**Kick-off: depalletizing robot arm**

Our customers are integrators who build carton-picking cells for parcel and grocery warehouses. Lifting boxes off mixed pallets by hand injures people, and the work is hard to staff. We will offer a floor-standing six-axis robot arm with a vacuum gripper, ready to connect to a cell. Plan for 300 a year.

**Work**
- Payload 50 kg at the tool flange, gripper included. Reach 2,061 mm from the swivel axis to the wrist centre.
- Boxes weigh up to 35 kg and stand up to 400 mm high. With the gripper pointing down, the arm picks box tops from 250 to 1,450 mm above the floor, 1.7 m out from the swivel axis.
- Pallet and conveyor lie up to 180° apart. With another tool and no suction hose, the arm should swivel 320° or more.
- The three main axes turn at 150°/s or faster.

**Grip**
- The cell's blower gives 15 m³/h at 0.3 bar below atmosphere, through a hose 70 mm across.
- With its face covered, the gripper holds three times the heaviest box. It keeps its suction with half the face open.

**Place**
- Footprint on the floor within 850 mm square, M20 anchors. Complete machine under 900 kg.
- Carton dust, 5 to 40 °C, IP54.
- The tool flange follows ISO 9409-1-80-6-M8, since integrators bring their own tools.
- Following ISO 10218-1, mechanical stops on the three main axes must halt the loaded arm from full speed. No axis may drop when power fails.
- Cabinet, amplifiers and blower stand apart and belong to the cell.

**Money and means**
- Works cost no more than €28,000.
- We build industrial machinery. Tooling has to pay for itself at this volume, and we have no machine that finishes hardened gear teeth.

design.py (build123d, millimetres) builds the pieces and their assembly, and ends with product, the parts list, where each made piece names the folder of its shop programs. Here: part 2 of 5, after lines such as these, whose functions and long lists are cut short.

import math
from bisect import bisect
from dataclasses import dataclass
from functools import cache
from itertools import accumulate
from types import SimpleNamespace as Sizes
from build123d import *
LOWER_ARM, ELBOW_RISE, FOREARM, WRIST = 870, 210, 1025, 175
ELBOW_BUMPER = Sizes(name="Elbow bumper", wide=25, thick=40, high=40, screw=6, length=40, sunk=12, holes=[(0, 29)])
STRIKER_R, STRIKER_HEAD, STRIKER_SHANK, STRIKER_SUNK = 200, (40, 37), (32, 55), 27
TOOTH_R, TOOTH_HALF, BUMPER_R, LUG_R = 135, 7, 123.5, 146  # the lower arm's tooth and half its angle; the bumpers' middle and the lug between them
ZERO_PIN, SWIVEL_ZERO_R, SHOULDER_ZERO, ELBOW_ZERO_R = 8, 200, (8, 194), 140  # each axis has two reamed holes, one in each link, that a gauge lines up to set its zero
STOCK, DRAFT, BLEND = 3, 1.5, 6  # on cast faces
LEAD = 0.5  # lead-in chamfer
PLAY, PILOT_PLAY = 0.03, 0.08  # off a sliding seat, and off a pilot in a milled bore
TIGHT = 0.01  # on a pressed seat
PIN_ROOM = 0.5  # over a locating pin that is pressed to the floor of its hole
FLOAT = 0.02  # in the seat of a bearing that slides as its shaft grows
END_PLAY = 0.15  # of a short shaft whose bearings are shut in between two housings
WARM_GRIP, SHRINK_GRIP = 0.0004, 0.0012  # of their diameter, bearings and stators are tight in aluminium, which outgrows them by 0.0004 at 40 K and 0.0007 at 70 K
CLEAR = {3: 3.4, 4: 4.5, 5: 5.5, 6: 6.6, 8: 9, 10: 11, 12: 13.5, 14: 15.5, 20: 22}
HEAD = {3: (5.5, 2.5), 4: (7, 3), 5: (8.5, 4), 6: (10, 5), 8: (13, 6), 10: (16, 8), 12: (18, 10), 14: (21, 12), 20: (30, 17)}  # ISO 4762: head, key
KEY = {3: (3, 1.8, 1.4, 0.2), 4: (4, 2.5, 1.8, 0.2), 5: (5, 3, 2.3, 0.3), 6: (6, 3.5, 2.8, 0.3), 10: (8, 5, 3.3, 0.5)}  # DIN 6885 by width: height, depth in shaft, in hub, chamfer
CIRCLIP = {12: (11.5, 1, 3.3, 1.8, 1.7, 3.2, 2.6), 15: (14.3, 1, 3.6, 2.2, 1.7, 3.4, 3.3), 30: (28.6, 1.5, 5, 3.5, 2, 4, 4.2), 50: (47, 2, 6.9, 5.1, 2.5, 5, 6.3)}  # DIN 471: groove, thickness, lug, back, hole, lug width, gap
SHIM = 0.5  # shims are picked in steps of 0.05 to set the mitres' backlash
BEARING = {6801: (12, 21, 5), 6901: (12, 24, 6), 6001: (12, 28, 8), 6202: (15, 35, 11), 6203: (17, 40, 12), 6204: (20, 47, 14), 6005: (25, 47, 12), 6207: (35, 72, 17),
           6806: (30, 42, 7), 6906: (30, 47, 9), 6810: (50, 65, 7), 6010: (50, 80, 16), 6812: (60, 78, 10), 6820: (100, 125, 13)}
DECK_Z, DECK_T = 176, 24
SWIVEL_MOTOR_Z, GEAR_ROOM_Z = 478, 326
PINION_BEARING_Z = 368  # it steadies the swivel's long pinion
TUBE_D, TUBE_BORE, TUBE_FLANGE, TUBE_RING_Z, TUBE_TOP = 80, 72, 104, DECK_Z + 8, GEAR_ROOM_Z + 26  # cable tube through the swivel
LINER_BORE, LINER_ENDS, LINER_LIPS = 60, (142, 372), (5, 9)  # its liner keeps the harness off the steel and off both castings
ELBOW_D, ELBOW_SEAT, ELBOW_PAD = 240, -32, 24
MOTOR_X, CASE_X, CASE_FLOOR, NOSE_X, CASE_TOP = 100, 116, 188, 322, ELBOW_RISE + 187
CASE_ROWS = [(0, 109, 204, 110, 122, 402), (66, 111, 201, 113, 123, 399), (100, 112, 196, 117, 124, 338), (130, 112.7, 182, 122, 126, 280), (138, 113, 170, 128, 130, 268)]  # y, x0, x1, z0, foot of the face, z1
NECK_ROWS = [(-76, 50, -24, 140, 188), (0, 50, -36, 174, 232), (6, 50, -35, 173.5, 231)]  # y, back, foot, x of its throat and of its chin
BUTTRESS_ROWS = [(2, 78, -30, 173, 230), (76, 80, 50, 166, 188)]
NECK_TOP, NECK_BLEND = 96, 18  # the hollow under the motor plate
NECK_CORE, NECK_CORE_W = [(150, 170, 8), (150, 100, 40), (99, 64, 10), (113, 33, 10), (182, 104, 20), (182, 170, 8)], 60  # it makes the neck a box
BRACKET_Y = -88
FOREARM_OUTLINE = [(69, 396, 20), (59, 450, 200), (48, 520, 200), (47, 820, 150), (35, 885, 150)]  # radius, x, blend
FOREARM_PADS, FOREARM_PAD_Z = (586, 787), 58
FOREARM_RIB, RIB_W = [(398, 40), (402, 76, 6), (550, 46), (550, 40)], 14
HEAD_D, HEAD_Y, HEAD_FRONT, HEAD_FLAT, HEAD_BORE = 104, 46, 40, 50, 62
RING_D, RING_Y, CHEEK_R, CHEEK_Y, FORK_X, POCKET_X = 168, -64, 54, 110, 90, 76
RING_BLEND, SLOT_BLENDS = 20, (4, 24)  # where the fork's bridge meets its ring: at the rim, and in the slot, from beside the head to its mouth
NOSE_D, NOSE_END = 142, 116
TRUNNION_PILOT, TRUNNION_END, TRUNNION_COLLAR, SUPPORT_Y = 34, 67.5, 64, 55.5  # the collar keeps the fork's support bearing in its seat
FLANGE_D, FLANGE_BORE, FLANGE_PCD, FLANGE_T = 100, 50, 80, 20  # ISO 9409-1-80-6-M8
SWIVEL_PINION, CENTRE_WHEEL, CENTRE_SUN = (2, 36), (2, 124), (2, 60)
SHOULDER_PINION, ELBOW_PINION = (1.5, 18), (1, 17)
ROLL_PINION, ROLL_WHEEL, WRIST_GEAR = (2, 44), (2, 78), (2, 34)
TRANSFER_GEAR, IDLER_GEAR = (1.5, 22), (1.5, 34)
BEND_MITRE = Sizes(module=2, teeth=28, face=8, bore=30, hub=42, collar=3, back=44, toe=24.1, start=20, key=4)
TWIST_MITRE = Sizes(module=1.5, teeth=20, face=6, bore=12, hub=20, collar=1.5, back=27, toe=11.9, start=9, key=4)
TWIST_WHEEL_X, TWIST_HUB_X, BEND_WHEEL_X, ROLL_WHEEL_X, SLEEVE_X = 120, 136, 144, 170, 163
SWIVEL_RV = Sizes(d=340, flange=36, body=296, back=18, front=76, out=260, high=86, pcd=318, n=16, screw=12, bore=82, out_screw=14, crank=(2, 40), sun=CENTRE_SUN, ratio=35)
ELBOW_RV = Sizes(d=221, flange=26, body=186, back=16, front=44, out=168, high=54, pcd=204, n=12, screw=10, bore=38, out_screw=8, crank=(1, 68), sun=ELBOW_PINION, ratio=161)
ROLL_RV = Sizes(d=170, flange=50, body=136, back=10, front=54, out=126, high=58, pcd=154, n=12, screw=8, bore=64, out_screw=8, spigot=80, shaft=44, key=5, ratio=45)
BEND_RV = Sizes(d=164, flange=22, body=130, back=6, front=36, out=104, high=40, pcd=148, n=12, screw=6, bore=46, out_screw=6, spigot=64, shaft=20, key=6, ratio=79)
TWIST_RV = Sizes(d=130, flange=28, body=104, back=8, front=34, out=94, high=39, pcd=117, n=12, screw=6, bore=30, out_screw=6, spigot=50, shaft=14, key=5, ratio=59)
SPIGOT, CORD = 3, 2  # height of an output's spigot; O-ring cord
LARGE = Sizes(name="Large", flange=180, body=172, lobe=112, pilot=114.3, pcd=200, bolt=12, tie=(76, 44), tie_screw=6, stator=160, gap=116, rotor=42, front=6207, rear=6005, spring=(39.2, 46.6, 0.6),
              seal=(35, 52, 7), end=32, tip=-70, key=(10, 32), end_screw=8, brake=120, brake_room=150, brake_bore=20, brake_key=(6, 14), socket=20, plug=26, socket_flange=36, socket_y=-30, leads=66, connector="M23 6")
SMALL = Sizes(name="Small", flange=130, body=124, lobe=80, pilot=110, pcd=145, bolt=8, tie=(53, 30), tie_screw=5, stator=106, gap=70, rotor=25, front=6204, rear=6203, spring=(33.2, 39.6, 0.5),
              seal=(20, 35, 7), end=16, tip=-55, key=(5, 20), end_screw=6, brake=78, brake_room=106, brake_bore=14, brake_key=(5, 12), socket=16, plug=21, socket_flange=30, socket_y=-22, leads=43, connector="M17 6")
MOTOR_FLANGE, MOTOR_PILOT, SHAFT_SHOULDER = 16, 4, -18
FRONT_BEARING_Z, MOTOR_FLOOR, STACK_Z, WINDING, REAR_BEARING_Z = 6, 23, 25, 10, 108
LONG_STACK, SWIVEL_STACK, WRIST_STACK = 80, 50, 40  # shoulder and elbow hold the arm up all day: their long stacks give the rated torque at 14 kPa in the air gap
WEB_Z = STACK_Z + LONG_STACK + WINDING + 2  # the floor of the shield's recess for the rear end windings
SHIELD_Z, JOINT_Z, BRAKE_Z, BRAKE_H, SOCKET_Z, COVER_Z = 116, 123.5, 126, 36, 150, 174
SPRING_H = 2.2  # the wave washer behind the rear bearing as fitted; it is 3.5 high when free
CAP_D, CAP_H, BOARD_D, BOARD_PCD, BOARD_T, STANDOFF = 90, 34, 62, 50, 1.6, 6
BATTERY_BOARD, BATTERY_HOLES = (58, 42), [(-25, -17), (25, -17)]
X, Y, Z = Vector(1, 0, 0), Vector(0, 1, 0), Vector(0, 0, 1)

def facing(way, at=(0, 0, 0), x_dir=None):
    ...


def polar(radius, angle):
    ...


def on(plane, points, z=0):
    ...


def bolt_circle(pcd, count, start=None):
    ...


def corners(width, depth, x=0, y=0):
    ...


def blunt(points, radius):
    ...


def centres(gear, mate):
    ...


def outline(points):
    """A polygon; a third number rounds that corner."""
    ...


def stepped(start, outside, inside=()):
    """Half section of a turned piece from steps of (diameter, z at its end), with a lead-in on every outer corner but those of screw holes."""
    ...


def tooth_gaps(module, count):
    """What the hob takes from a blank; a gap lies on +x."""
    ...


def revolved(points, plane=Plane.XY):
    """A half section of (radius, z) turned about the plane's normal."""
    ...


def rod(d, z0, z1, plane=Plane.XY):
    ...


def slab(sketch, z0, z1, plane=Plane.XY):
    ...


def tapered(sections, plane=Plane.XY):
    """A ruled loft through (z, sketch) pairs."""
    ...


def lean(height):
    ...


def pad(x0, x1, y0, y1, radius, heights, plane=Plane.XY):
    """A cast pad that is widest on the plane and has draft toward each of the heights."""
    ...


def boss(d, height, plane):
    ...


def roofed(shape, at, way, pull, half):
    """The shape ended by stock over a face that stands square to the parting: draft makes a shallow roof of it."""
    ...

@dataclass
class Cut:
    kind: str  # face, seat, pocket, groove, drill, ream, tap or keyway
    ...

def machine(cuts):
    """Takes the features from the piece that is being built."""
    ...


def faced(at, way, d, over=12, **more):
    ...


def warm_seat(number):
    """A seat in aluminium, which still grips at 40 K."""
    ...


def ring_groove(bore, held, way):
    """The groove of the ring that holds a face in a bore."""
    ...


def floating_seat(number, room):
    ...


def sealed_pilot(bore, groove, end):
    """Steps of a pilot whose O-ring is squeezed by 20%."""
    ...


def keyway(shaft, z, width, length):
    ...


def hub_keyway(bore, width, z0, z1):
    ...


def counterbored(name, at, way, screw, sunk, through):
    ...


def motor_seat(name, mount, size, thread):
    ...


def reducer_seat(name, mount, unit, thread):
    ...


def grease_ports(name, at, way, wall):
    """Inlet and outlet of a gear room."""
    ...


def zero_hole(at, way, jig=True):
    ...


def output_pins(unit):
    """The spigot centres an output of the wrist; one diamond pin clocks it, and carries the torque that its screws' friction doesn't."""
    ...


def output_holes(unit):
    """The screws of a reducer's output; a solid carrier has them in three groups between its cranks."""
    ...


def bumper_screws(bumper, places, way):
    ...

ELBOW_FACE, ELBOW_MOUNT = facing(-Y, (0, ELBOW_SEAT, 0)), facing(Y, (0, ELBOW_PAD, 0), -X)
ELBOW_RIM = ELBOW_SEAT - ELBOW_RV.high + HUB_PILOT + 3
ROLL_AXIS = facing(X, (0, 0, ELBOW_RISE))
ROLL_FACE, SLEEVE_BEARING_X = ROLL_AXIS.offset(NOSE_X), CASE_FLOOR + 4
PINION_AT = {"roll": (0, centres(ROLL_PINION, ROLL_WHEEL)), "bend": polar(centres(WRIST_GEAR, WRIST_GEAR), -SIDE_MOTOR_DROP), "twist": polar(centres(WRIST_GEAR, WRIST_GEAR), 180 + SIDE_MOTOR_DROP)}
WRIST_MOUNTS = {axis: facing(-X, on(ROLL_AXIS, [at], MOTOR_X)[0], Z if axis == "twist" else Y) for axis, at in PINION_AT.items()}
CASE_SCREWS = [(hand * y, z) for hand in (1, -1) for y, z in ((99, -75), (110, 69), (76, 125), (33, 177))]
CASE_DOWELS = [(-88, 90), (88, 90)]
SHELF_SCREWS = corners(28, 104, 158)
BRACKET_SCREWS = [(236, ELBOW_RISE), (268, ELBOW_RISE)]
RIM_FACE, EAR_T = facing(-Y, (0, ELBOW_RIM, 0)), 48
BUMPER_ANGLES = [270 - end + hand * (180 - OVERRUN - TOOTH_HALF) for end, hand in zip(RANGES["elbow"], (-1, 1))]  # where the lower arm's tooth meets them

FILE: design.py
BUMPER_SEATS = [Rot(0, 0, angle) * Pos(BUMPER_R, 0) * Rot(0, 0, turn) for angle, turn in zip(BUMPER_ANGLES, (0, 180))]
ELBOW_CUTS = {
    "bumper screws": bumper_screws(ELBOW_BUMPER, [RIM_FACE.location * seat for seat in BUMPER_SEATS], -Y),
    "elbow zero": Cut("ream", on(RIM_FACE, [polar(ELBOW_ZERO_R, 250)]), -Y, ZERO_PIN, EAR_T + 1),  # with the forearm 20 degrees up
    "drum floor": faced(ELBOW_FACE.origin, -Y, ELBOW_RV.d + 2, 5),
    **reducer_seat("elbow reducer", ELBOW_FACE, ELBOW_RV, 22),
    "bracket pad": faced((252, BRACKET_Y, ELBOW_RISE), -Y, 76, 6),
    "bracket screws": Cut("tap", [(x, BRACKET_Y, z) for x, z in BRACKET_SCREWS], -Y, 8, 15),
    "elbow motor face": faced(ELBOW_MOUNT.origin, Y, 146, 6, length=146),
    **motor_seat("elbow motor", ELBOW_MOUNT, SMALL, 17),
    **grease_ports("elbow grease", [(0, 8, -82), (0, 8, 82)], Y, 24),
    **grease_ports("case grease", [(150, 136, 180), (150, 136, 220)], Y, 38),
    **grease_ports("roll grease", [(x, 82, z) for x, z in BRACKET_SCREWS], Y, 20),
    "nose face": faced(ROLL_FACE.origin, X, 184),
    **reducer_seat("roll reducer", ROLL_FACE, ROLL_RV, 17),
    "case face": faced((CASE_X, 0, 266), -X, 289, length=290),
    "sleeve bearing seat": Cut("seat", ROLL_AXIS.offset(CASE_FLOOR).origin, -X, warm_seat(6810)[0], SLEEVE_BEARING_X + BEARING[6810][2] - CASE_FLOOR),
    "snap ring groove": ring_groove(BEARING[6810][1], ROLL_AXIS.offset(SLEEVE_BEARING_X).origin, -X),
    "case screws": Cut("tap", on(ROLL_AXIS, CASE_SCREWS, CASE_X), -X, 6, 14),
    "case dowels": Cut("ream", on(ROLL_AXIS, CASE_DOWELS, CASE_X), -X, 6, 10),
    "accessory pad": faced((158, 0, CASE_TOP), Z, 160, length=110),
    "shelf screws": Cut("tap", on(Plane.XY, SHELF_SCREWS, CASE_TOP), Z, 8, 20),
    "roll zero": zero_hole((NOSE_X - 12, 0, ELBOW_RISE + 86), Z, jig=False),
}


def neck_outline(y, back, foot, throat, chin):
    """The neck between drum and gear case carries the whole upper arm: its hollow bears 27 MPa at the elbow's rated torque and 68 at its peak."""
    top, lip = NECK_TOP - lean(y), CASE_X - 3 + lean(y)
    crown = [(78, top, 40), (back, top + 13)] if back < 78 else [(back, top, 12)]
    return outline([*crown, (back, foot, 12), (110 - lean(y), foot, 12), (throat, 72 + lean(y), 40), (chin, 108 + lean(y), 20), (chin + 6, 150), (lip, 150), (lip, 126), (lip + 18, top, NECK_BLEND)])


def ear_outline(less):
    """The drum's ear for the zero hole."""
    return outline([polar(100, 206 + less), (*polar(156 - less, 227 + less / 2), 14), (*polar(156 - less, 255 - less / 2), 8), polar(100, 262 - less)])


def stop_block(less):
    """The swelling of the drum that carries the stop's lug and bumpers"""
    with BuildSketch() as sketch:
        Circle(LUG_R + 5 - less)
        add(outline([(0, 0), polar(300, BUMPER_ANGLES[0] - 3 + less / 2), polar(300, BUMPER_ANGLES[1] + 3 - less / 2)]), mode=Mode.INTERSECT)
        fillet(sketch.vertices().sort_by_distance((0, 0, 0))[1:], 8)
    return sketch.sketch


def stop_lug(less):
    """It backs both bumpers"""
    backs = [(seat * Pos(x, ELBOW_BUMPER.thick + less)).position for seat in BUMPER_SEATS for x in (-30, 30)]
    with BuildSketch() as sketch:
        add(outline([(p.X, p.Y) for p in backs]))
        Circle(LUG_R - less, mode=Mode.INTERSECT)
        fillet(sketch.vertices().sort_by_distance((0, 0, 0))[2:], 3)
    return sketch.sketch


def elbow_housing_skin():
    drum, side = ELBOW_D / 2, Plane.XZ  # this plane's normal is -Y
    rows = [(-y, *rest) for y, *rest in CASE_ROWS[:0:-1]] + CASE_ROWS
    with BuildPart() as skin:
        add(tapered([(y, outline([(x0 + 18, z0), (x1, z0, 22), (x1, z1, 26), (x0, z1), (x0, foot + 1), (x0 + 14, foot)])) for y, x0, x1, z0, foot, z1 in rows], side))
        add(revolved([(0, ELBOW_RIM), (drum - 1, ELBOW_RIM), (drum + 1, 0), (drum - 2, 8, 7), (70, 12), (0, 12)], facing(Y)))
        for neck in (NECK_ROWS, BUTTRESS_ROWS):
            add(tapered([(-row[0], neck_outline(*row)) for row in neck], side))
        add(tapered([(-EAR_T, ear_outline(0)), (0, ear_outline(1.5))], RIM_FACE))
        add(tapered([(ELBOW_RIM, stop_block(0)), (0, stop_block(2))], RIM_FACE))
        add(tapered([(-1, stop_lug(0)), (ELBOW_BUMPER.high, stop_lug(1))], RIM_FACE))
        fillet(skin.edges(Select.NEW), 2)
        add(pad(-69, 69, -69, 69, 14, [ELBOW_PAD + STOCK - 4], ELBOW_MOUNT.offset(4 - ELBOW_PAD)))
        add(roofed(revolved([(0, 190), (92, 190), (90, 206), (79, 214, 12), (77, 294, 5), (86, 299), (86, 340), (0, 340)], ROLL_AXIS), ROLL_FACE.origin, X, Y, 86))
        add(pad(220, 284, ELBOW_RISE - 21, ELBOW_RISE + 21, 8, [-84, STOCK - BRACKET_Y], side))
    return skin.part


def elbow_housing_cores():
    with BuildPart() as gear_room:
        with BuildSketch(ROLL_AXIS.offset(CASE_X - 40)):
            Circle(82)
            add(outline([(-104, 4), (104, 4), (96, 48, 20), (74, 92, 20), (42, 148), (-42, 148), (-74, 92, 20), (-96, 48, 20)]))
            for axis, radius in (("roll", 51), ("bend", 42), ("twist", 42)):
                with Locations(PINION_AT[axis]):
                    Circle(radius)
        extrude(amount=CASE_FLOOR - CASE_X + 40)
        add(revolved([(0, 180), (29.5, 180), (29.5, 208), (65, 208, 8), (65, 380), (0, 380)], ROLL_AXIS))
        neck = slab(outline(NECK_CORE), -NECK_CORE_W / 2, NECK_CORE_W / 2, Plane.XZ)
        add(neck.fillet(BLEND, neck.edges().filter_by(Plane.XZ)))
    with BuildPart() as drum_room:
        wall, pilot, floor = ELBOW_RV.d / 2 + 2, ELBOW_RV.body / 2 - STOCK, -ELBOW_RV.back - 3
        add(revolved([(0, -100), (22, -100), (22, floor), (pilot, floor), (pilot, STOCK), (wall, STOCK), (wall, 90), (0, 90)], ELBOW_FACE))
    return gear_room.part, drum_room.part


def make_elbow_housing():
    with BuildPart() as housing:
        add(elbow_housing_skin())
        for core in elbow_housing_cores():
            add(core, mode=Mode.SUBTRACT)
        machine(ELBOW_CUTS)
    return housing.part


MOTOR_PLATE_T = CASE_X - MOTOR_X
MOTOR_PLATE_CUTS = {"case face": faced((CASE_X, 0, 255), X, 310, length=296),
                    "shaft bearing seat": Cut("seat", ROLL_AXIS.offset(CASE_X).origin, X, *floating_seat(6901, 1.5)),
                    "dowels": Cut("ream", on(ROLL_AXIS, CASE_DOWELS, CASE_X), X, 6, 6 + PIN_ROOM),
                    "motor face": faced((MOTOR_X, 0, 255), -X, 310, length=296),
                    **counterbored("case screws", on(ROLL_AXIS, CASE_SCREWS, MOTOR_X), -X, 6, 7, MOTOR_PLATE_T)}
for axis, mount in WRIST_MOUNTS.items():
    MOTOR_PLATE_CUTS |= motor_seat(axis + " motor", mount, SMALL, MOTOR_PLATE_T + 3)


def motor_plate_skin():
    def rim(g):
        half = [(138 - g, 122 + g, 12), (138 - g, 270 - g, 20), (68 - g, CASE_TOP - g, 8)]
        return outline(half + [(-y, z, r) for y, z, r in half[::-1]])
    with BuildPart() as skin:
        add(tapered([(MOTOR_X - STOCK, rim(1)), (CASE_X + STOCK, rim(0.2))], facing(X)))
        for axis, radius in (("roll", 48), ("bend", 38), ("twist", 38)):
            add(revolved([(0, 5), (radius + 1, 5), (radius, -22), (0, -22)], WRIST_MOUNTS[axis]), mode=Mode.SUBTRACT)
    return skin.part


def make_motor_plate():
    with BuildPart() as plate:
        add(motor_plate_skin())
        machine(MOTOR_PLATE_CUTS)
    return plate.part


# ---- Forearm, with the wrist's head
ALONG = facing(X)
ROOT_X = NOSE_X + ROLL_RV.high
HEAD_AXIS = facing(Y, (FOREARM, 0, 0))
# The two neck bearings locate the bend tube, between a shoulder and a circlip; a shim on each side of them sets its mitre
NECK_X = FOREARM - BEND_MITRE.back
NECK_BEARING_X = NECK_X - 2 * BEARING[6906][2]
TRUNNION_SCREWS = bolt_circle(46, 4)
FOREARM_TURNED = {
    "root face": faced((ROOT_X, 0, 0), -X, 150),
    "root pilot": Cut("seat", (ROOT_X, 0, 0), -X, ROLL_RV.spigot, SPIGOT + 2),
    "front face": faced((FOREARM + HEAD_FRONT, 0, 0), X, 150, 20),
    "gear bore": Cut("seat", (FOREARM + HEAD_FRONT, 0, 0), X, HEAD_BORE, HEAD_FRONT + 33),
    "neck bearing seat": Cut("seat", (FOREARM - 33, 0, 0), X, warm_seat(6906)[0], FOREARM - 33 - NECK_BEARING_X + SHIM),
    "circlip groove": ring_groove(BEARING[6906][1], (NECK_X + SHIM, 0, 0), X),
}
FOREARM_CUTS = {
    "reducer face": faced((FOREARM, -HEAD_Y, 0), -Y, HEAD_D + 10),
    "reducer pilot": Cut("seat", (FOREARM, -HEAD_Y, 0), -Y, BEND_RV.spigot, 28),
    "reducer screws": Cut("tap", on(HEAD_AXIS, output_holes(BEND_RV), -HEAD_Y), -Y, 6, 13),
    "reducer pin": Cut("ream", on(HEAD_AXIS, output_pins(BEND_RV), -HEAD_Y), -Y, 8, 11, jig=True),
    "trunnion face": faced((FOREARM, HEAD_Y, 0), Y, HEAD_D + 10),
    "trunnion pilot": Cut("seat", (FOREARM, HEAD_Y, 0), Y, TRUNNION_PILOT, 24),
    "trunnion screws": Cut("tap", on(HEAD_AXIS, TRUNNION_SCREWS, HEAD_Y), Y, 5, 12),
    "accessory pads": faced([(x, 0, FOREARM_PAD_Z) for x in FOREARM_PADS], Z, 76, 6),
    "accessory holes": Cut("tap", on(Plane.XY, [p for x in FOREARM_PADS for p in corners(26, 30, x)], FOREARM_PAD_Z), Z, 8, 16),
    "head flat": faced((FOREARM, 0, HEAD_FLAT), Z, 110, 6),
    "grease": Cut("tap", [(FOREARM, y, HEAD_FLAT) for y in (-14, 14)], Z, 6, 21),
    "bend zero": zero_hole((FOREARM, 36, HEAD_FLAT), Z),
    "root screws": Cut("tap", on(ALONG, output_holes(ROLL_RV), ROOT_X), -X, 8, 18),
    "roll zero": zero_hole((ROOT_X + 8, 0, FOREARM_OUTLINE[0][0]), Z),
}


def forearm_skin():
    tube = revolved([(0, ROOT_X - 10), (FOREARM_OUTLINE[0][0], ROOT_X - 10), *FOREARM_OUTLINE, (37, FOREARM + 60), (0, FOREARM + 60)], ALONG)
    head = rod(HEAD_D, -60, 60, HEAD_AXIS)
    for way in (Y, -Y):
        head = roofed(head, way * HEAD_Y, way, Z, HEAD_D / 2)
    with BuildPart() as skin:
        add(roofed(tube, (ROOT_X, 0, 0), -X, Z, 69))
        add(head)
        fillet(skin.edges(Select.NEW), BLEND)
        for x in FOREARM_PADS:
            add(pad(x - 24, x + 24, -26, 26, 7, [FOREARM_PAD_Z + STOCK - 20], Plane.XY.offset(20)))
            fillet(skin.edges(Select.NEW), BLEND)
        add(slab(outline(FOREARM_RIB), -RIB_W, RIB_W, Plane.XZ) & pad(ROOT_X, FOREARM, -RIB_W / 2 - 1, RIB_W / 2 + 1, 1, [80]))
    return roofed(skin.part, (FOREARM + HEAD_FRONT, 0, 0), X, Z, 38)


def forearm_core():
    with BuildPart() as core:
        add(revolved([(0, ROOT_X - 70), (37, ROOT_X - 70), (37, 410), (46, 430, 20), (37, 510, 100), (36, 810, 100), (20.5, 880, 100), (20.5, FOREARM - 30), (28, FOREARM - 30),
                      (28, FOREARM + 110), (0, FOREARM + 110)], ALONG))
        add(rod(52, -110, 0, HEAD_AXIS))
    return core.part


def make_forearm():
    with BuildPart() as forearm:
        add(forearm_skin())
        add(forearm_core(), mode=Mode.SUBTRACT)
        machine(FOREARM_TURNED | FOREARM_CUTS)
    return forearm.part


# ---- Wrist fork, nose and covers
ACROSS = facing(Y)
IDLER_Y = centres(TRANSFER_GEAR, IDLER_GEAR)
TRANSFER_Y, TRANSFER_BEARING_X = 2 * IDLER_Y, 46
TRANSFER_SEAT_X, SUPPORT_END = TRANSFER_BEARING_X + BEARING[6202][2], SUPPORT_Y + BEARING[6812][2]
BEND_FACE, TWIST_FACE = ACROSS.offset(-HEAD_Y - BEND_RV.high), ALONG.offset(NOSE_END)
NOSE_SCREWS = [(y, hand * z) for hand in (1, -1) for y, z in ((-38, 16), (66, 41), (96, 35))]
NOSE_DOWELS = [(-46, 0), (81, 43)]
CHEEK_SCREWS = [polar(48, a) for a in (90, 150, 210, 270)] + [(56, -42), (56, 42)]
FORK_CUTS = {
    "cheek face": faced((18, CHEEK_Y, 0), Y, 130, length=170),
    "support bearing seat": Cut("seat", (0, SUPPORT_END, 0), Y, *warm_seat(6812)),
    "seal seat": Cut("seat", (0, SUPPORT_Y, 0), Y, 75, 10),
    "cover screws": Cut("tap", on(ACROSS, CHEEK_SCREWS, CHEEK_Y), Y, 5, 11),
    "ring face": faced((0, RING_Y, 0), -Y, 214),
    "reducer pilot": Cut("seat", (0, RING_Y, 0), -Y, BEND_RV.body, 17),
    "reducer screws": Cut("tap", on(ACROSS, bolt_circle(BEND_RV.pcd, BEND_RV.n), RING_Y), -Y, 6, 18),
    "front face": faced((FORK_X, 23, 0), X, 130, length=200),
    "gear pockets": Cut("pocket", [(FORK_X, 0, 0), (FORK_X, TRANSFER_Y, 0)], X, 40, FORK_X - POCKET_X),
    "idler pocket": Cut("pocket", (FORK_X, IDLER_Y, 0), X, 58, FORK_X - POCKET_X),
    "idler bearing seat": Cut("seat", (POCKET_X, IDLER_Y, 0), X, *warm_seat(6901)),
    "bearing relief": Cut("pocket", (POCKET_X - 6, IDLER_Y, 0), X, 19, 1),
    "bearing way": Cut("pocket", (POCKET_X, TRANSFER_Y, 0), X, BEARING[6202][1] + 2, POCKET_X - TRANSFER_SEAT_X),
    "transfer bearing seat": Cut("seat", (TRANSFER_SEAT_X, TRANSFER_Y, 0), X, *warm_seat(6202)),
    "mitre way": Cut("pocket", (TRANSFER_BEARING_X, TRANSFER_Y, 0), X, 32.6, 10),
    "nose screws": Cut("tap", on(ALONG, NOSE_SCREWS, FORK_X), X, 8, 15),
    "nose dowels": Cut("ream", on(ALONG, NOSE_DOWELS, FORK_X), X, 6, 10),
    "bend zero": zero_hole((0, 76, CHEEK_R), Z),
}
for port, way in (("grease inlet", Z), ("grease outlet", -Z)):
    mouth = Vector(POCKET_X + 6, HEAD_Y + 10) + way * CHEEK_R
    FORK_CUTS |= {port + " duct": Cut("drill", mouth, way, 5, 32, jig=True), port: Cut("tap", mouth, way, 6, 8)}


def bridge_outline(left, right, high):
    return outline([(left, 24 - high), (-24, -high, 30), (right, -high, 12), (right, high, 12), (-24, high, 30), (left, high - 24)])


def wrist_fork_skin():
    slot = lambda z, x, radius: (z, outline(blunt(corners(2 * x + 200, 2 * (HEAD_Y + 2 + lean(z)), -100), radius)))
    near, far = SLOT_BLENDS
    with BuildPart() as skin:
        add(rod(RING_D, RING_Y - 10, -40, ACROSS))
        with BuildSketch(ACROSS.offset(40)):
            Circle(CHEEK_R)
            Rectangle(60, 2 * CHEEK_R, align=(Align.MIN, Align.CENTER))
        extrude(amount=CHEEK_Y - 30)
        add(slab(bridge_outline(RING_Y - 10, CHEEK_Y + 24, CHEEK_R), 40, FORK_X + 10, ALONG))
        fillet(skin.edges(Select.NEW).filter_by(GeomType.ELLIPSE), RING_BLEND)
        add(tapered([slot(-90, 110, far), slot(-14, 57.5, near), slot(0, 57, near), slot(14, 57.5, near), slot(90, 110, far)]), mode=Mode.SUBTRACT)  # the neck swings here
    fork = skin.part
    for at, way, half in (((0, CHEEK_Y, 0), Y, CHEEK_R), ((0, RING_Y, 0), -Y, RING_D / 2), ((FORK_X, 0, 0), X, CHEEK_R)):
        fork = roofed(fork, at, way, Z, half)
    return fork


def wrist_fork_core():
    return revolved([(0, -123), (56, -120), (56, -30), (34, -20), (34, SUPPORT_END), (42, SUPPORT_END), (42, 160), (0, 162)], ACROSS)


def make_wrist_fork():
    with BuildPart() as fork:
        add(wrist_fork_skin())
        add(wrist_fork_core(), mode=Mode.SUBTRACT)
        machine(FORK_CUTS)
    return fork.part


NOSE_CUTS = {
    "reducer face": faced((NOSE_END, 20, 0), X, 160, length=200),
    **reducer_seat("twist reducer", TWIST_FACE, TWIST_RV, 14),
    "shaft way": Cut("pocket", TWIST_FACE.origin, X, 38, NOSE_END - FORK_X + 1),
    **counterbored("fork screws", on(TWIST_FACE, NOSE_SCREWS), X, 8, 18, NOSE_END - FORK_X),
    "fork face": faced((FORK_X, 20, 0), -X, 160, length=200),
    "bearing seats": Cut("seat", [(FORK_X, y, 0) for y in (IDLER_Y, TRANSFER_Y)], -X, *floating_seat(6901, END_PLAY)),
    "bearing reliefs": Cut("pocket", [(FORK_X + 6, y, 0) for y in (IDLER_Y, TRANSFER_Y)], -X, 19, 1),
    "dowels": Cut("ream", on(ALONG, NOSE_DOWELS, FORK_X), -X, 6, 6 + PIN_ROOM),
    "twist zero": zero_hole((NOSE_END - 7, 0, NOSE_D / 2), Z),
}


def wrist_nose_skin():
    back, front = FORK_X - STOCK, NOSE_END + STOCK
    with BuildPart() as skin:
        add(revolved([(0, back), (CHEEK_R + 1, back), (NOSE_D / 2 - 0.5, 101, 8), (NOSE_D / 2, front), (0, front)], ALONG))
        add(tapered([(back, bridge_outline(RING_Y + 1, CHEEK_Y, CHEEK_R)), (front, bridge_outline(RING_Y, CHEEK_Y + 1, CHEEK_R + 1))], ALONG))
    return skin.part


def make_wrist_nose():
    with BuildPart() as nose:
        add(wrist_nose_skin())
        machine(NOSE_CUTS)
    return nose.part


CHEEK_COVER_T = 9
CHEEK_COVER_CUTS = {"joint face": faced((18, 0, 0), -Z, 124, length=160),
                    **counterbored("screws", on(Plane.XY, CHEEK_SCREWS, CHEEK_COVER_T), Z, 5, 5.5, CHEEK_COVER_T),
                    **grease_ports("grease", [(-22, 0, CHEEK_COVER_T - 1.5), (10, 28, CHEEK_COVER_T - 1.5)], Z, 10)}


def cheek_cover_skin():
    def rim(g):
        with BuildSketch() as sketch:
            Circle(CHEEK_R - g)
            Rectangle(FORK_X - 4 - g, 2 * (CHEEK_R - g), align=(Align.MIN, Align.CENTER))
            fillet(sketch.vertices().group_by(Axis.X)[-1], 16 - g)
        return sketch.sketch
    return tapered([(-STOCK, rim(0)), (3, rim(0.3)), (7, rim(2.5)), (CHEEK_COVER_T, rim(8))])


def make_cheek_cover():
    with BuildPart() as cover:
        add(cheek_cover_skin())
        machine(CHEEK_COVER_CUTS)
    return cover.part


BEND_COVER_T, END_BEARING, END_BEARING_Z = 20, (32, 44, 6), 17  # the reducer's input bearing
END_RELIEF_D, END_RELIEF_Z = 40, END_BEARING_Z + 1  # it clears the input shaft and that bearing's inner ring
BEND_COVER_SECTION = [(0, END_RELIEF_Z), (END_RELIEF_D / 2, END_RELIEF_Z), (END_RELIEF_D / 2, END_BEARING_Z),
                      (END_BEARING[1] / 2, END_BEARING_Z), (END_BEARING[1] / 2, 11 + LEAD), (END_BEARING[1] / 2 + LEAD, 11), (56, 11), (56, 7), (BEND_RV.body / 2, 7), (BEND_RV.body / 2, LEAD), (BEND_RV.body / 2 + LEAD, 0), (RING_D / 2 - LEAD, 0), (RING_D / 2, LEAD), (RING_D / 2, 12),
                      (RING_D / 2 - 8, BEND_COVER_T), (0, BEND_COVER_T)]
BEND_COVER_CUTS = {**counterbored("screws", on(Plane.XY, bolt_circle(BEND_RV.pcd, BEND_RV.n), BEND_COVER_T), Z, 6, 9, BEND_COVER_T),
                   "grease": Cut("tap", [(-30, 0, BEND_COVER_T), (30, 0, BEND_COVER_T)], Z, 6, 11)}


def make_bend_cover():
    with BuildPart() as cover:
        add(revolved(BEND_COVER_SECTION))
        machine(BEND_COVER_CUTS)
    return cover.part


FLANGE_SECTION = stepped(0, [(FLANGE_D - PLAY, FLANGE_T)], [(TWIST_RV.spigot, SPIGOT + 0.5), (0, FLANGE_T - 6), (FLANGE_BORE, FLANGE_T)])
FLANGE_CUTS = {"tool screws": Cut("tap", on(Plane.XY, bolt_circle(FLANGE_PCD, 6), FLANGE_T), Z, 8, 14),
               "large pin": Cut("ream", (FLANGE_PCD / 2, 0, FLANGE_T), Z, 8, 14),
               "small pin": Cut("ream", (-FLANGE_PCD / 2, 0, FLANGE_T), Z, 6, 10),
               "reducer pin": Cut("ream", on(Plane.XY, output_pins(TWIST_RV)), -Z, 8, 9),
               "twist zero": zero_hole((*polar(FLANGE_D / 2, -15), 7), X.rotate(Axis.Z, -15)),
               **counterbored("screws", on(Plane.XY, output_holes(TWIST_RV), FLANGE_T), Z, 6, 10, FLANGE_T)}


def make_tool_flange():
    with BuildPart() as flange:  # ISO 9409-1-80-6-M8
        add(revolved(FLANGE_SECTION))
        machine(FLANGE_CUTS)
    return flange.part


# ---- Motors
def lobes(size, less):
    """A motor's section: square, with its corners taken away for the flange screws."""
    with BuildSketch() as sketch:
        for turn in (0, 90):
            RectangleRounded(size.body - 2 * less, size.lobe - 2 * less, 6, rotation=turn)
        Circle(size.body / 2 - 1 - less)
    return sketch.sketch


def tie_screws(size):
    x, y = size.tie
    return [(x, y), (-y, x), (-x, -y), (y, -x)]


def brake_screws(size):
    return bolt_circle(size.brake - 12, 3, 0)


def housing_cuts(size):
    bearing, _ = warm_seat(size.front)
    return {"rear face": faced((0, 0, SHIELD_Z), Z, 1.25 * size.body, 5),
            "stator seat": Cut("seat", (0, 0, SHIELD_Z), Z, round(size.stator * (1 - SHRINK_GRIP), 2), SHIELD_Z - STACK_Z),
            "bearing seat": Cut("seat", (0, 0, MOTOR_FLOOR), Z, bearing, MOTOR_FLOOR - FRONT_BEARING_Z),
            "tie screws": Cut("tap", on(Plane.XY, tie_screws(size), SHIELD_Z), Z, size.tie_screw, 14),
            "screw spots": faced(on(Plane.XY, bolt_circle(size.pcd + 4, 4), MOTOR_FLANGE), Z, HEAD[size.bolt][0] + 8, 3),
            "flange face": faced((0, 0, 0), -Z, 1.5 * size.flange, island=size.pilot - PILOT_PLAY, rise=MOTOR_PILOT),
            "seal seat": Cut("seat", (0, 0, -MOTOR_PILOT), -Z, *size.seal[1:]),
            "flange screws": Cut("drill", on(Plane.XY, bolt_circle(size.pcd, 4)), -Z, CLEAR[size.bolt], MOTOR_FLANGE + 1)}


def housing_skin(size):
    half = size.flange / 2
    with BuildPart() as skin:
        add(pad(-half, half, -half, half, 16, [MOTOR_FLANGE + 3.5], Plane.XY.offset(-2)))
        add(tapered([(10, lobes(size, 0)), (SHIELD_Z + STOCK, lobes(size, 2))]))
        add(boss(size.pilot + 4, MOTOR_PILOT, facing(-Z, (0, 0, -2))))
    return skin.part


def housing_core(size):
    neck, hub, room = size.seal[1] / 2 - 2, BEARING[size.front][1] / 2 + 6, size.stator / 2 - 2.5
    return revolved([(0, -30), (neck - 1, -30), (neck, -6), (neck, MOTOR_FLOOR), (hub, MOTOR_FLOOR, 2), (hub + 1, 7, 4), (room, 7, 4), (room, SHIELD_Z + STOCK), (room - 1, 150), (0, 150)])


def motor_housing(size):
    with BuildPart() as housing:
        add(housing_skin(size))
        add(housing_core(size), mode=Mode.SUBTRACT)
        machine(housing_cuts(size))
    return housing.part


def cover_pilot(size):
    """It centres the brake cover, and with it the encoder, on the shaft."""
    return size.brake_room + 5


def shield_cuts(size):
    return {"cover face": faced((0, 0, JOINT_Z), Z, 1.3 * size.body, island=cover_pilot(size) - PILOT_PLAY, rise=BRAKE_Z - JOINT_Z),
            "brake screws": Cut("tap", on(Plane.XY, brake_screws(size), BRAKE_Z), Z, 5, 11),
            "tie screws": Cut("drill", on(Plane.XY, tie_screws(size), JOINT_Z), Z, CLEAR[size.tie_screw], 11),
            "lead way": Cut("drill", (*polar(size.leads, -45), BRAKE_Z), Z, size.socket - 5, 14),
            "housing face": faced((0, 0, SHIELD_Z), -Z, 1.3 * size.body, island=housing_cuts(size)["stator seat"].d - 2 * PLAY, rise=SHIELD_Z - REAR_BEARING_Z),
            "bearing seat": Cut("seat", (0, 0, REAR_BEARING_Z), -Z, *floating_seat(size.rear, SPRING_H))}

def shield_skin(size):
    hole, hub, rim, mouth = BEARING[size.rear][1] - 9, BEARING[size.rear][1] / 2 + 6, size.stator / 2 - 3, REAR_BEARING_Z - 3
    with BuildPart() as skin:
        add(tapered([(SHIELD_Z - 2, lobes(size, 2)), (BRAKE_Z + 2, lobes(size, 1.6))]))
        add(boss(size.stator + 4, SHIELD_Z - REAR_BEARING_Z, facing(-Z, (0, 0, SHIELD_Z - 2))))
        add(boss(hole, 30, facing(Z, (0, 0, mouth))), mode=Mode.SUBTRACT)
        add(revolved([(hub, mouth), (rim, mouth), (rim - 0.5, WEB_Z, 3), (hub + 0.5, WEB_Z, 3)]), mode=Mode.SUBTRACT)
    return skin.part


def motor_shield(size):
    with BuildPart() as shield:
        add(shield_skin(size))
        machine(shield_cuts(size))
    return shield.part


CAP_SCREWS = bolt_circle(CAP_D - 12, 3)


def socket_face(size):
    return facing(X, (size.body / 2 - 3, size.socket_y, SOCKET_Z), Z)


def socket_screws(size):
    return corners(size.socket_flange - 6, size.socket_flange - 6)


def brake_cover_cuts(size):
    return {"joint face": faced((0, 0, JOINT_Z), -Z, 1.3 * size.body),
            "pilot": Cut("seat", (0, 0, JOINT_Z), -Z, cover_pilot(size), 3),
            "rear face": faced((0, 0, COVER_Z), Z, 1.3 * size.body, 5),
            "shaft hole": Cut("drill", (0, 0, COVER_Z), Z, 12, 8),
            "tie screws": Cut("drill", on(Plane.XY, tie_screws(size), COVER_Z), Z, CLEAR[size.tie_screw], COVER_Z - JOINT_Z + 0.5),
            "cap screws": Cut("tap", on(Plane.XY, CAP_SCREWS, COVER_Z), Z, 4, 8),
            "standoffs": Cut("tap", on(Plane.XY, bolt_circle(BOARD_PCD, 3, 0), COVER_Z), Z, 3, 8),
            "socket spot": faced(socket_face(size).origin, X, int(1.4 * size.socket_flange), 5),
            "lead hole": Cut("drill", socket_face(size).origin, X, size.socket, 22),
            "socket screws": Cut("tap", on(socket_face(size), socket_screws(size)), X, 3, 8)}


def brake_cover_skin(size):
    return tapered([(JOINT_Z - 2, lobes(size, 0.6)), (COVER_Z + 2, lobes(size, 1.8))])


def cup_core(radius, mouth, floor):
    """The room in a cup, and its print below the mouth."""
    return revolved([(0, mouth - 20), (radius, mouth - 20), (radius + 1, mouth), (radius, floor, 3), (0, floor)])


def brake_cover_core(size):
    return cup_core(size.brake_room / 2, JOINT_Z - 2, COVER_Z - 6)


def brake_cover(size):
    with BuildPart() as cover:
        add(brake_cover_skin(size))
        add(brake_cover_core(size), mode=Mode.SUBTRACT)
        machine(brake_cover_cuts(size))
    return cover.part


SHAFT_END, MAGNET_Z = 160, COVER_Z + 0.5
CARRIER = (stepped(SHAFT_END - 7, [(6 - PLAY, SHAFT_END), (10, MAGNET_Z + 1.5)]), {"magnet seat": Cut("pocket", (0, 0, MAGNET_Z + 1.5), Z, 6.1, 1.5)})  # it keeps the magnet's field out of the steel shaft


def motor_shaft_section(size):
    front, _, front_w = BEARING[size.front]
    rear, _, rear_w = BEARING[size.rear]
    return stepped(size.tip, [(size.end - PLAY, SHAFT_SHOULDER), (front + TIGHT, FRONT_BEARING_Z + front_w), (size.rotor + 3, STACK_Z), (size.rotor - PLAY, STACK_Z + LONG_STACK), (rear + 5, REAR_BEARING_Z),
                              (rear + TIGHT, REAR_BEARING_Z + rear_w + 1), (size.brake_bore - PLAY, SHAFT_END)])


def motor_shaft_cuts(size):
    return {"pinion keyway": keyway(size.end, SHAFT_SHOULDER - 3 - size.key[1] / 2, *size.key),
            "brake keyway": keyway(size.brake_bore, BRAKE_Z + 11, *size.brake_key),
            "end screw": Cut("tap", (0, 0, size.tip), -Z, size.end_screw, 20),
            "carrier seat": Cut("pocket", (0, 0, SHAFT_END), Z, 6, 8)}


def turned(section, cuts=None):
    with BuildPart() as part:
        with BuildSketch(Plane.XZ):
            add(outline(section))
        revolve(axis=Axis.Z)
        machine(cuts or {})
    return part.part


def make_magnet_carrier():
    return turned(*CARRIER)


ENCODER_SOCKET = facing(X, (CAP_D / 2 - 2, 0, COVER_Z + 21), Z)
CAP_CUTS = {"joint face": faced((0, 0, COVER_Z), -Z, CAP_D + 24),
            **counterbored("screws", on(Plane.XY, CAP_SCREWS, COVER_Z + CAP_H), Z, 4, 5, CAP_H),
            "socket spot": faced(ENCODER_SOCKET.origin, X, 18, 4),
            "socket": Cut("tap", ENCODER_SOCKET.origin, X, 12, 13, pitch=1)}


def encoder_cap_skin():
    rim, top = CAP_D / 2, COVER_Z + CAP_H
    return revolved([(0, COVER_Z - 2), (rim + 1, COVER_Z - 2), (rim, top, 2), (0, top)])


def encoder_cap_core():
    return cup_core(CAP_D / 2 - 12, COVER_Z - 2, COVER_Z + CAP_H - 4)


def make_encoder_cap():
    with BuildPart() as cap:
        add(encoder_cap_skin())
        add(encoder_cap_core(), mode=Mode.SUBTRACT)
        machine(CAP_CUTS)
    return cap.part


def make_encoder_board():
    with BuildPart() as board:
        with BuildSketch():
            Circle(BOARD_D / 2)
            with PolarLocations(BOARD_PCD / 2, 3):
                Circle(1.6, mode=Mode.SUBTRACT)
        extrude(amount=BOARD_T)
    return board.part


def make_battery_board():
    with BuildPart() as board:
        with BuildSketch():
            Rectangle(*BATTERY_BOARD)
            with Locations(*BATTERY_HOLES):
                Circle(1.6, mode=Mode.SUBTRACT)
        extrude(amount=BOARD_T)
    return board.part


def make_large_motor_housing():
    return motor_housing(LARGE)


def make_large_motor_shield():
    return motor_shield(LARGE)


def make_large_brake_cover():
    return brake_cover(LARGE)


def make_large_motor_shaft():
    return turned(motor_shaft_section(LARGE), motor_shaft_cuts(LARGE))


def make_small_motor_housing():
    return motor_housing(SMALL)


def make_small_motor_shield():
    return motor_shield(SMALL)


def make_small_brake_cover():
    return brake_cover(SMALL)


def make_small_motor_shaft():
    return turned(motor_shaft_section(SMALL), motor_shaft_cuts(SMALL))


# ---- Spur gears: a turned blank, teeth from z0 to z1, and a keyway of (bore, width, z0, z1)
# They run at up to 15 m/s: the hob leaves stock on the flanks, which a gear shop power-hones after hardening, true to the ground seats
def tip_d(gear):
    return gear[0] * (gear[1] + 2)


def pinion(size, gear, teeth, start, outside, inside):
    """A pinion on a motor's shaft, in the motor's coordinates; seat is the face under its screw. A closed one is drawn against the shaft's end, and its keyway runs out in a relief groove."""
    floor, end = inside[-1][1] if inside else start, outside[-1][1]
    relief = [(size.end + math.ceil(2 * KEY[size.key[0]][2] + 1), floor + 6)] if floor == size.tip else []
    return Sizes(gear=gear, teeth=teeth, keyway=(size.end, size.key[0], floor + 3 * len(relief), end), section=stepped(start, outside, [*inside, *relief, (size.end, end)]), cuts={},
                 seat=inside[0][1] if inside and inside[0][0] > 10 else start)


def wheel(gear, z0, width, hub, bore, key):
    z1 = hub[-1][1]
    return Sizes(gear=gear, teeth=(z0, z0 + width), keyway=(bore, key, z0, z1), section=stepped(z0, [(tip_d(gear), z0 + width), *hub], [(bore, z1)]), cuts={})


def grooved(d, hub, end=None):
    """Steps of a shaft's start, or of its end, with the groove of the circlip that holds a hub."""
    groove, thick = CIRCLIP[d][:2]
    return [(groove, hub + thick + 0.1), (d - PLAY, end)] if end else [(d - PLAY, hub - thick - 0.1), (groove, hub)]


def mitre_seat(gear, apex=None, shim=0):
    """Steps of a shaft under a mitre gear, whose apex is the origin or lies beyond the shaft's end. The k6 seat centres the gear; key and circlip hold it."""
    if apex:
        return [(gear.bore + TIGHT, apex - gear.toe), *grooved(gear.bore, apex - gear.toe, apex - gear.start)]
    return [*grooved(gear.bore, gear.toe), (gear.bore + TIGHT, gear.back + shim)]


GEAR_X = (POCKET_X + 1.5, FORK_X - 1.5)
STEADY_Z, SLEEVE_END, TUBE_BEARING_X = PINION_BEARING_Z - SWIVEL_MOTOR_Z, SHAFT_SHOULDER - 1, SLEEVE_X + 1
SMALL_KEY_AT, WRIST_KEY = 19.5, (4, 14)  # in a small mitre gear, from the apex; it bears 59 MPa there at rated torque
GEARS = {
    "Swivel pinion": pinion(LARGE, SWIVEL_PINION, (-176, -154), -176, [(tip_d(SWIVEL_PINION), -154), (56, STEADY_Z), (50 + TIGHT, STEADY_Z + BEARING[6010][2]), (49, SLEEVE_END)], [(16, -130), (9, LARGE.tip)]),
    "Shoulder pinion": pinion(LARGE, SHOULDER_PINION, (-134, -119), -134, [(tip_d(SHOULDER_PINION), -119), (23, -82), (50, SLEEVE_END)], [(9, LARGE.tip)]),
    "Elbow pinion": pinion(SMALL, ELBOW_PINION, (-108, -93), -108, [(tip_d(ELBOW_PINION), -93), (14, -66), (30, SLEEVE_END)], [(6.6, SMALL.tip)]),
    "Roll pinion": pinion(SMALL, ROLL_PINION, (-85, -69), -85, [(tip_d(ROLL_PINION), -69), (36, SHAFT_SHOULDER)], [(24, SMALL.tip - 1)]),
    "Bend pinion": pinion(SMALL, WRIST_GEAR, (-56, -42), -56, [(tip_d(WRIST_GEAR), -42), (30, SHAFT_SHOULDER)], []),
    "Twist pinion": pinion(SMALL, WRIST_GEAR, (-32, SHAFT_SHOULDER), -56, [(30, -32), (tip_d(WRIST_GEAR), SHAFT_SHOULDER)], []),
    "Roll wheel": wheel(ROLL_WHEEL, ROLL_WHEEL_X, 14, [(58, SLEEVE_BEARING_X - 2), (54, SLEEVE_BEARING_X)], 50, 5),  # its collar, and the next wheel's, touch the bearing's inner ring only
    "Bend wheel": wheel(WRIST_GEAR, BEND_WHEEL_X, 12, [(40, TUBE_BEARING_X - 2), (33.4, TUBE_BEARING_X)], 30, 4),
    "Twist wheel": wheel(WRIST_GEAR, TWIST_WHEEL_X, 12, [(28, TWIST_HUB_X)], 15, 5),
    "Transfer shaft": Sizes(gear=TRANSFER_GEAR, teeth=GEAR_X, keyway=None, cuts={"keyway": keyway(12, SMALL_KEY_AT, *WRIST_KEY)},
                            section=stepped(TWIST_MITRE.start, [*mitre_seat(TWIST_MITRE, shim=SHIM), (15 + TIGHT, TRANSFER_SEAT_X), (19, GEAR_X[0]), (tip_d(TRANSFER_GEAR), GEAR_X[1]), (15, FORK_X), (12 + TIGHT, FORK_X + 6)])),
    "Idler gear": Sizes(gear=IDLER_GEAR, teeth=GEAR_X, keyway=None, cuts={},
                        section=stepped(POCKET_X - 6, [(12 + TIGHT, POCKET_X), (15, GEAR_X[0]), (tip_d(IDLER_GEAR), GEAR_X[1]), (15, FORK_X), (12 + TIGHT, FORK_X + 6)])),
    "Twist input gear": Sizes(gear=TRANSFER_GEAR, teeth=GEAR_X, keyway=None, cuts={"keyway": keyway(TWIST_RV.shaft, NOSE_END + 6, TWIST_RV.key, 16)},
                              section=stepped(GEAR_X[0], [(tip_d(TRANSFER_GEAR), GEAR_X[1]), (19, NOSE_END - TWIST_RV.back + 2), (TWIST_RV.shaft + TIGHT, NOSE_END + 18)])),
}


def spur_gear(gear):
    with BuildPart() as part:
        with BuildSketch(Plane.XZ):
            add(outline(gear.section))
        revolve(axis=Axis.Z)
        with BuildSketch(Plane.XY.offset(gear.teeth[0])):
            add(tooth_gaps(*gear.gear))
        extrude(amount=gear.teeth[1] - gear.teeth[0], mode=Mode.SUBTRACT)
        if gear.keyway:
            add(hub_keyway(*gear.keyway), mode=Mode.SUBTRACT)
        machine(gear.cuts)
    return part.part


def make_swivel_pinion():
    return spur_gear(GEARS["Swivel pinion"])


def make_shoulder_pinion():
    return spur_gear(GEARS["Shoulder pinion"])


def make_elbow_pinion():
    return spur_gear(GEARS["Elbow pinion"])


def make_roll_pinion():
    return spur_gear(GEARS["Roll pinion"])


def make_bend_pinion():
    return spur_gear(GEARS["Bend pinion"])


def make_twist_pinion():
    return spur_gear(GEARS["Twist pinion"])


def make_roll_wheel():
    return spur_gear(GEARS["Roll wheel"])


def make_bend_wheel():
    return spur_gear(GEARS["Bend wheel"])


def make_twist_wheel():
    return spur_gear(GEARS["Twist wheel"])


def make_transfer_shaft():
    return spur_gear(GEARS["Transfer shaft"])


def make_idler_gear():
    return spur_gear(GEARS["Idler gear"])


def make_twist_input_gear():
    return spur_gear(GEARS["Twist input gear"])


# The hollow shafts take keys smaller than DIN 6885 gives their diameters, for their walls; the bought hubs are ordered with these keyways
TUBE_END = FOREARM - TWIST_MITRE.back
INNER_BEARING_X = TUBE_END - SHIM - BEARING[6801][2]  # it locates the twist shaft in the tube, behind a snap ring; a shim on each side of it sets that mitre
INPUT_X = NOSE_X - ROLL_RV.back + 2
BOARD_Z = COVER_Z + STANDOFF
TWIST_BAR, TUBE_D_OUT, TUBE_D_IN = 17, 33, 19
NEEDLE, NEEDLE_X = (15, 21, 16), 215  # with the rear bearing it clamps the twist shaft's end: the shaft whirls at 4,700 rpm and runs at 3,540
_, CROSS_SEAT, CROSS_WIDTH = BEARING[6001]  # the cross shaft's two bearings, each behind its mitre
SHAFTS = {
    "Roll sleeve": (stepped(SLEEVE_X, [*grooved(50, ROLL_WHEEL_X), (50 - PLAY, SLEEVE_BEARING_X), (50 + TIGHT, SLEEVE_BEARING_X + 7), (54, SLEEVE_BEARING_X + 14), (49, INPUT_X), (ROLL_RV.shaft - PLAY, INPUT_X + 34)],
                            [(BEARING[6806][1] + FLOAT, TUBE_BEARING_X + 8), (35, INPUT_X + 34)]),
                    {"wheel keyway": keyway(50, ROLL_WHEEL_X + 10, 5, 12), "reducer keyway": keyway(ROLL_RV.shaft, INPUT_X + 17, ROLL_RV.key, 25)}),
    "Bend tube": (stepped(BEND_WHEEL_X - 5, [*grooved(30, BEND_WHEEL_X), (30 - PLAY, TUBE_BEARING_X), (30 + TIGHT, TUBE_BEARING_X + 7), (TUBE_D_OUT, NECK_BEARING_X), *mitre_seat(BEND_MITRE, FOREARM)],
                          [(NEEDLE[1] + 0.4, NEEDLE_X), (NEEDLE[1] - 3 * TIGHT, NEEDLE_X + NEEDLE[2]), (TUBE_D_IN, INNER_BEARING_X), (BEARING[6801][1] - TIGHT, FOREARM - BEND_MITRE.start)]),
                  {"wheel keyway": keyway(30, BEND_WHEEL_X + 9, *WRIST_KEY), "mitre keyway": keyway(30, NECK_X + 8, *WRIST_KEY),
                   "snap ring groove": ring_groove(BEARING[6801][1], (0, 0, TUBE_END - SHIM), Z)}),
    "Twist shaft": (stepped(CASE_X - 6, [(12 + TIGHT, CASE_X), *grooved(15, TWIST_WHEEL_X), (15 - PLAY, TWIST_HUB_X), *grooved(15, TWIST_HUB_X, NEEDLE_X - 2), (NEEDLE[0] - TIGHT, NEEDLE_X + NEEDLE[2] + 3),
                                         (TWIST_BAR, TUBE_END - 12), (14, INNER_BEARING_X - SHIM), *mitre_seat(TWIST_MITRE, FOREARM)]),
                    {"wheel keyway": keyway(15, TWIST_WHEEL_X + 8, 5, 12), "mitre keyway": keyway(12, FOREARM - SMALL_KEY_AT, *WRIST_KEY)}),
    "Bend stub": (stepped(BEND_MITRE.start, [*mitre_seat(BEND_MITRE), (35, HEAD_Y), (BEND_RV.shaft + TIGHT, HEAD_Y + 30)]),
                  {"mitre keyway": keyway(30, BEND_MITRE.back - 9, *WRIST_KEY), "reducer keyway": keyway(BEND_RV.shaft, HEAD_Y + 16, BEND_RV.key, 20)}),
    "Cross shaft": (stepped(TWIST_MITRE.start, [*grooved(TWIST_MITRE.bore, TWIST_MITRE.toe), *mitre_seat(TWIST_MITRE, TRANSFER_Y)]),
                    {"inner keyway": keyway(12, SMALL_KEY_AT, *WRIST_KEY), "outer keyway": keyway(12, TRANSFER_Y - SMALL_KEY_AT, *WRIST_KEY)}),
    "Trunnion": (stepped(TWIST_MITRE.back, [(TRUNNION_PILOT - PLAY, HEAD_Y), (BEARING[6812][0] + TIGHT, SUPPORT_END + 0.2), (TRUNNION_COLLAR, TRUNNION_END)],
                         [(CROSS_SEAT - TIGHT, TWIST_MITRE.back + CROSS_WIDTH), (CROSS_SEAT - 3, TRANSFER_Y - TWIST_MITRE.back - CROSS_WIDTH), (CROSS_SEAT - TIGHT, TRANSFER_Y - TWIST_MITRE.back + 2), (34, TRUNNION_END)]),
                 counterbored("screws", on(Plane.XY, TRUNNION_SCREWS, TRUNNION_END), Z, 5, 6, TRUNNION_END - HEAD_Y)),
    "Cable tube": (stepped(DECK_Z - 3.9, [(TUBE_FLANGE - 0.5, DECK_Z), *sealed_pilot(SWIVEL_RV.bore, TUBE_RING_Z, TUBE_RING_Z + 6), (TUBE_D, TUBE_TOP)], [(TUBE_BORE, TUBE_TOP)]), {}),
}


def make_roll_sleeve():
    return turned(*SHAFTS["Roll sleeve"])


def make_bend_tube():
    return turned(*SHAFTS["Bend tube"])


def make_twist_shaft():
    return turned(*SHAFTS["Twist shaft"])


def make_bend_stub():
    return turned(*SHAFTS["Bend stub"])


def make_cross_shaft():
    return turned(*SHAFTS["Cross shaft"])


def make_trunnion():
    return turned(*SHAFTS["Trunnion"])


def make_cable_tube():
    return turned(*SHAFTS["Cable tube"])


LINER_OUTSIDE = stepped(LINER_ENDS[0], [(TUBE_BORE - 0.4, TUBE_TOP - 30), (TUBE_BORE + 0.08, TUBE_TOP), (TUBE_D, LINER_ENDS[1])])[:-2]
LINER_SECTION = LINER_OUTSIDE + [(LINER_BORE / 2, z) for z in LINER_ENDS[::-1]]


def make_cable_liner():
    with BuildPart() as liner:
        add(revolved(LINER_SECTION))
        for z, radius in zip(LINER_ENDS, LINER_LIPS):
            fillet(liner.edges().filter_by(GeomType.CIRCLE).sort_by_distance((0, 0, z))[0], radius)
    return liner.part


STRIKER = stepped(-STRIKER_SHANK[1], [(STRIKER_SHANK[0] - PLAY, 0), STRIKER_HEAD], [(CLEAR[10], STRIKER_HEAD[1] - STRIKER_SUNK), (HEAD[10][0] + 1.5, STRIKER_HEAD[1])])


def make_striker():
    return turned(STRIKER)


# ---- Bought drive parts
def stator_stack(size, length):
    with BuildPart() as stack:
        with BuildSketch(Plane.XY.offset(STACK_Z)):
            Circle(size.stator / 2)
            Circle(size.gap / 2, mode=Mode.SUBTRACT)
            with PolarLocations(size.gap / 2, 12):
                Rectangle(5, 2.5, mode=Mode.SUBTRACT)
        extrude(amount=length)
    return stack.part


def stator_windings(size, length):
    inner, outer = size.gap / 2 + 1, size.stator / 2 - 5.5
    with BuildPart() as windings:
        for foot, crown in ((STACK_Z, STACK_Z - WINDING), (STACK_Z + length, STACK_Z + length + WINDING)):
            add(revolved([(inner, foot), (outer, foot), (outer, crown, 3), (inner, crown, 3)]))
    return windings.part


def magnet_rotor(size, length):
    with BuildPart() as rotor:
        with BuildSketch(Plane.XY.offset(STACK_Z)):
            Circle(size.gap / 2 - 0.7)
            Circle(size.rotor / 2, mode=Mode.SUBTRACT)
            with PolarLocations(size.gap / 2, 10):
                Rectangle(9, 1.5, mode=Mode.SUBTRACT)
        extrude(amount=length)
    return rotor.part


def brake_body(size):
    hole = size.brake_bore + 16
    with BuildPart() as brake:
        for z0, z1 in ((0, 4), (9, 14), (14.3, BRAKE_H)):  # friction flange, armature, coil
            add(rod(size.brake, z0, z1))
        with Locations(*brake_screws(size)):
            add(rod(9, 0, 20))
            add(rod(CLEAR[5], 0, BRAKE_H), mode=Mode.SUBTRACT)
        add(rod(hole, 0, BRAKE_H), mode=Mode.SUBTRACT)
    return brake.part


def brake_disc(size):
    with BuildPart() as rotor:
        add(revolved(stepped(2, [(size.brake_bore + 14, 4.1), (size.brake - 23, 8.9), (size.brake_bore + 14, 20)], [(size.brake_bore, 20)])))
        add(hub_keyway(size.brake_bore, size.brake_key[0], 2, 20), mode=Mode.SUBTRACT)
    return rotor.part


def race(unit):
    """Diameter of the main bearings, between which the output is captive."""
    return (unit.out + unit.body) / 2


def disc_stage(unit, play):
    """The pins and the two lobed discs, between the cranks' eccentrics and the case."""
    inner = centres(unit.crank, unit.sun) + crank_d(unit) / 2 + 5 - play
    return revolved([(inner, 7 - play), (race(unit) / 2 + 1, 7 - play), (race(unit) / 2 + 1, 23 + play), (inner, 23 + play)])


def reducer_case(unit):
    with BuildPart() as case:
        add(revolved(stepped(-unit.back, [*sealed_pilot(unit.body, -unit.back / 2, 0), (unit.d, unit.flange), (unit.body - PILOT_PLAY, unit.front)],
                             [(unit.out + 0.1, 1.95), (race(unit) + 0.1, unit.front - 11.95), (unit.out + 0.1, unit.front - 7), (race(unit), unit.front)])))
        if hasattr(unit, "crank"):
            add(disc_stage(unit, 0))
        with Locations(*bolt_circle(unit.pcd, unit.n)):
            add(rod(CLEAR[unit.screw], 0, unit.flange), mode=Mode.SUBTRACT)
    return case.part


def crank_places(unit):
    return bolt_circle(2 * centres(unit.crank, unit.sun), 3, 0)


def crank_d(unit):
    return round(unit.out / 8)
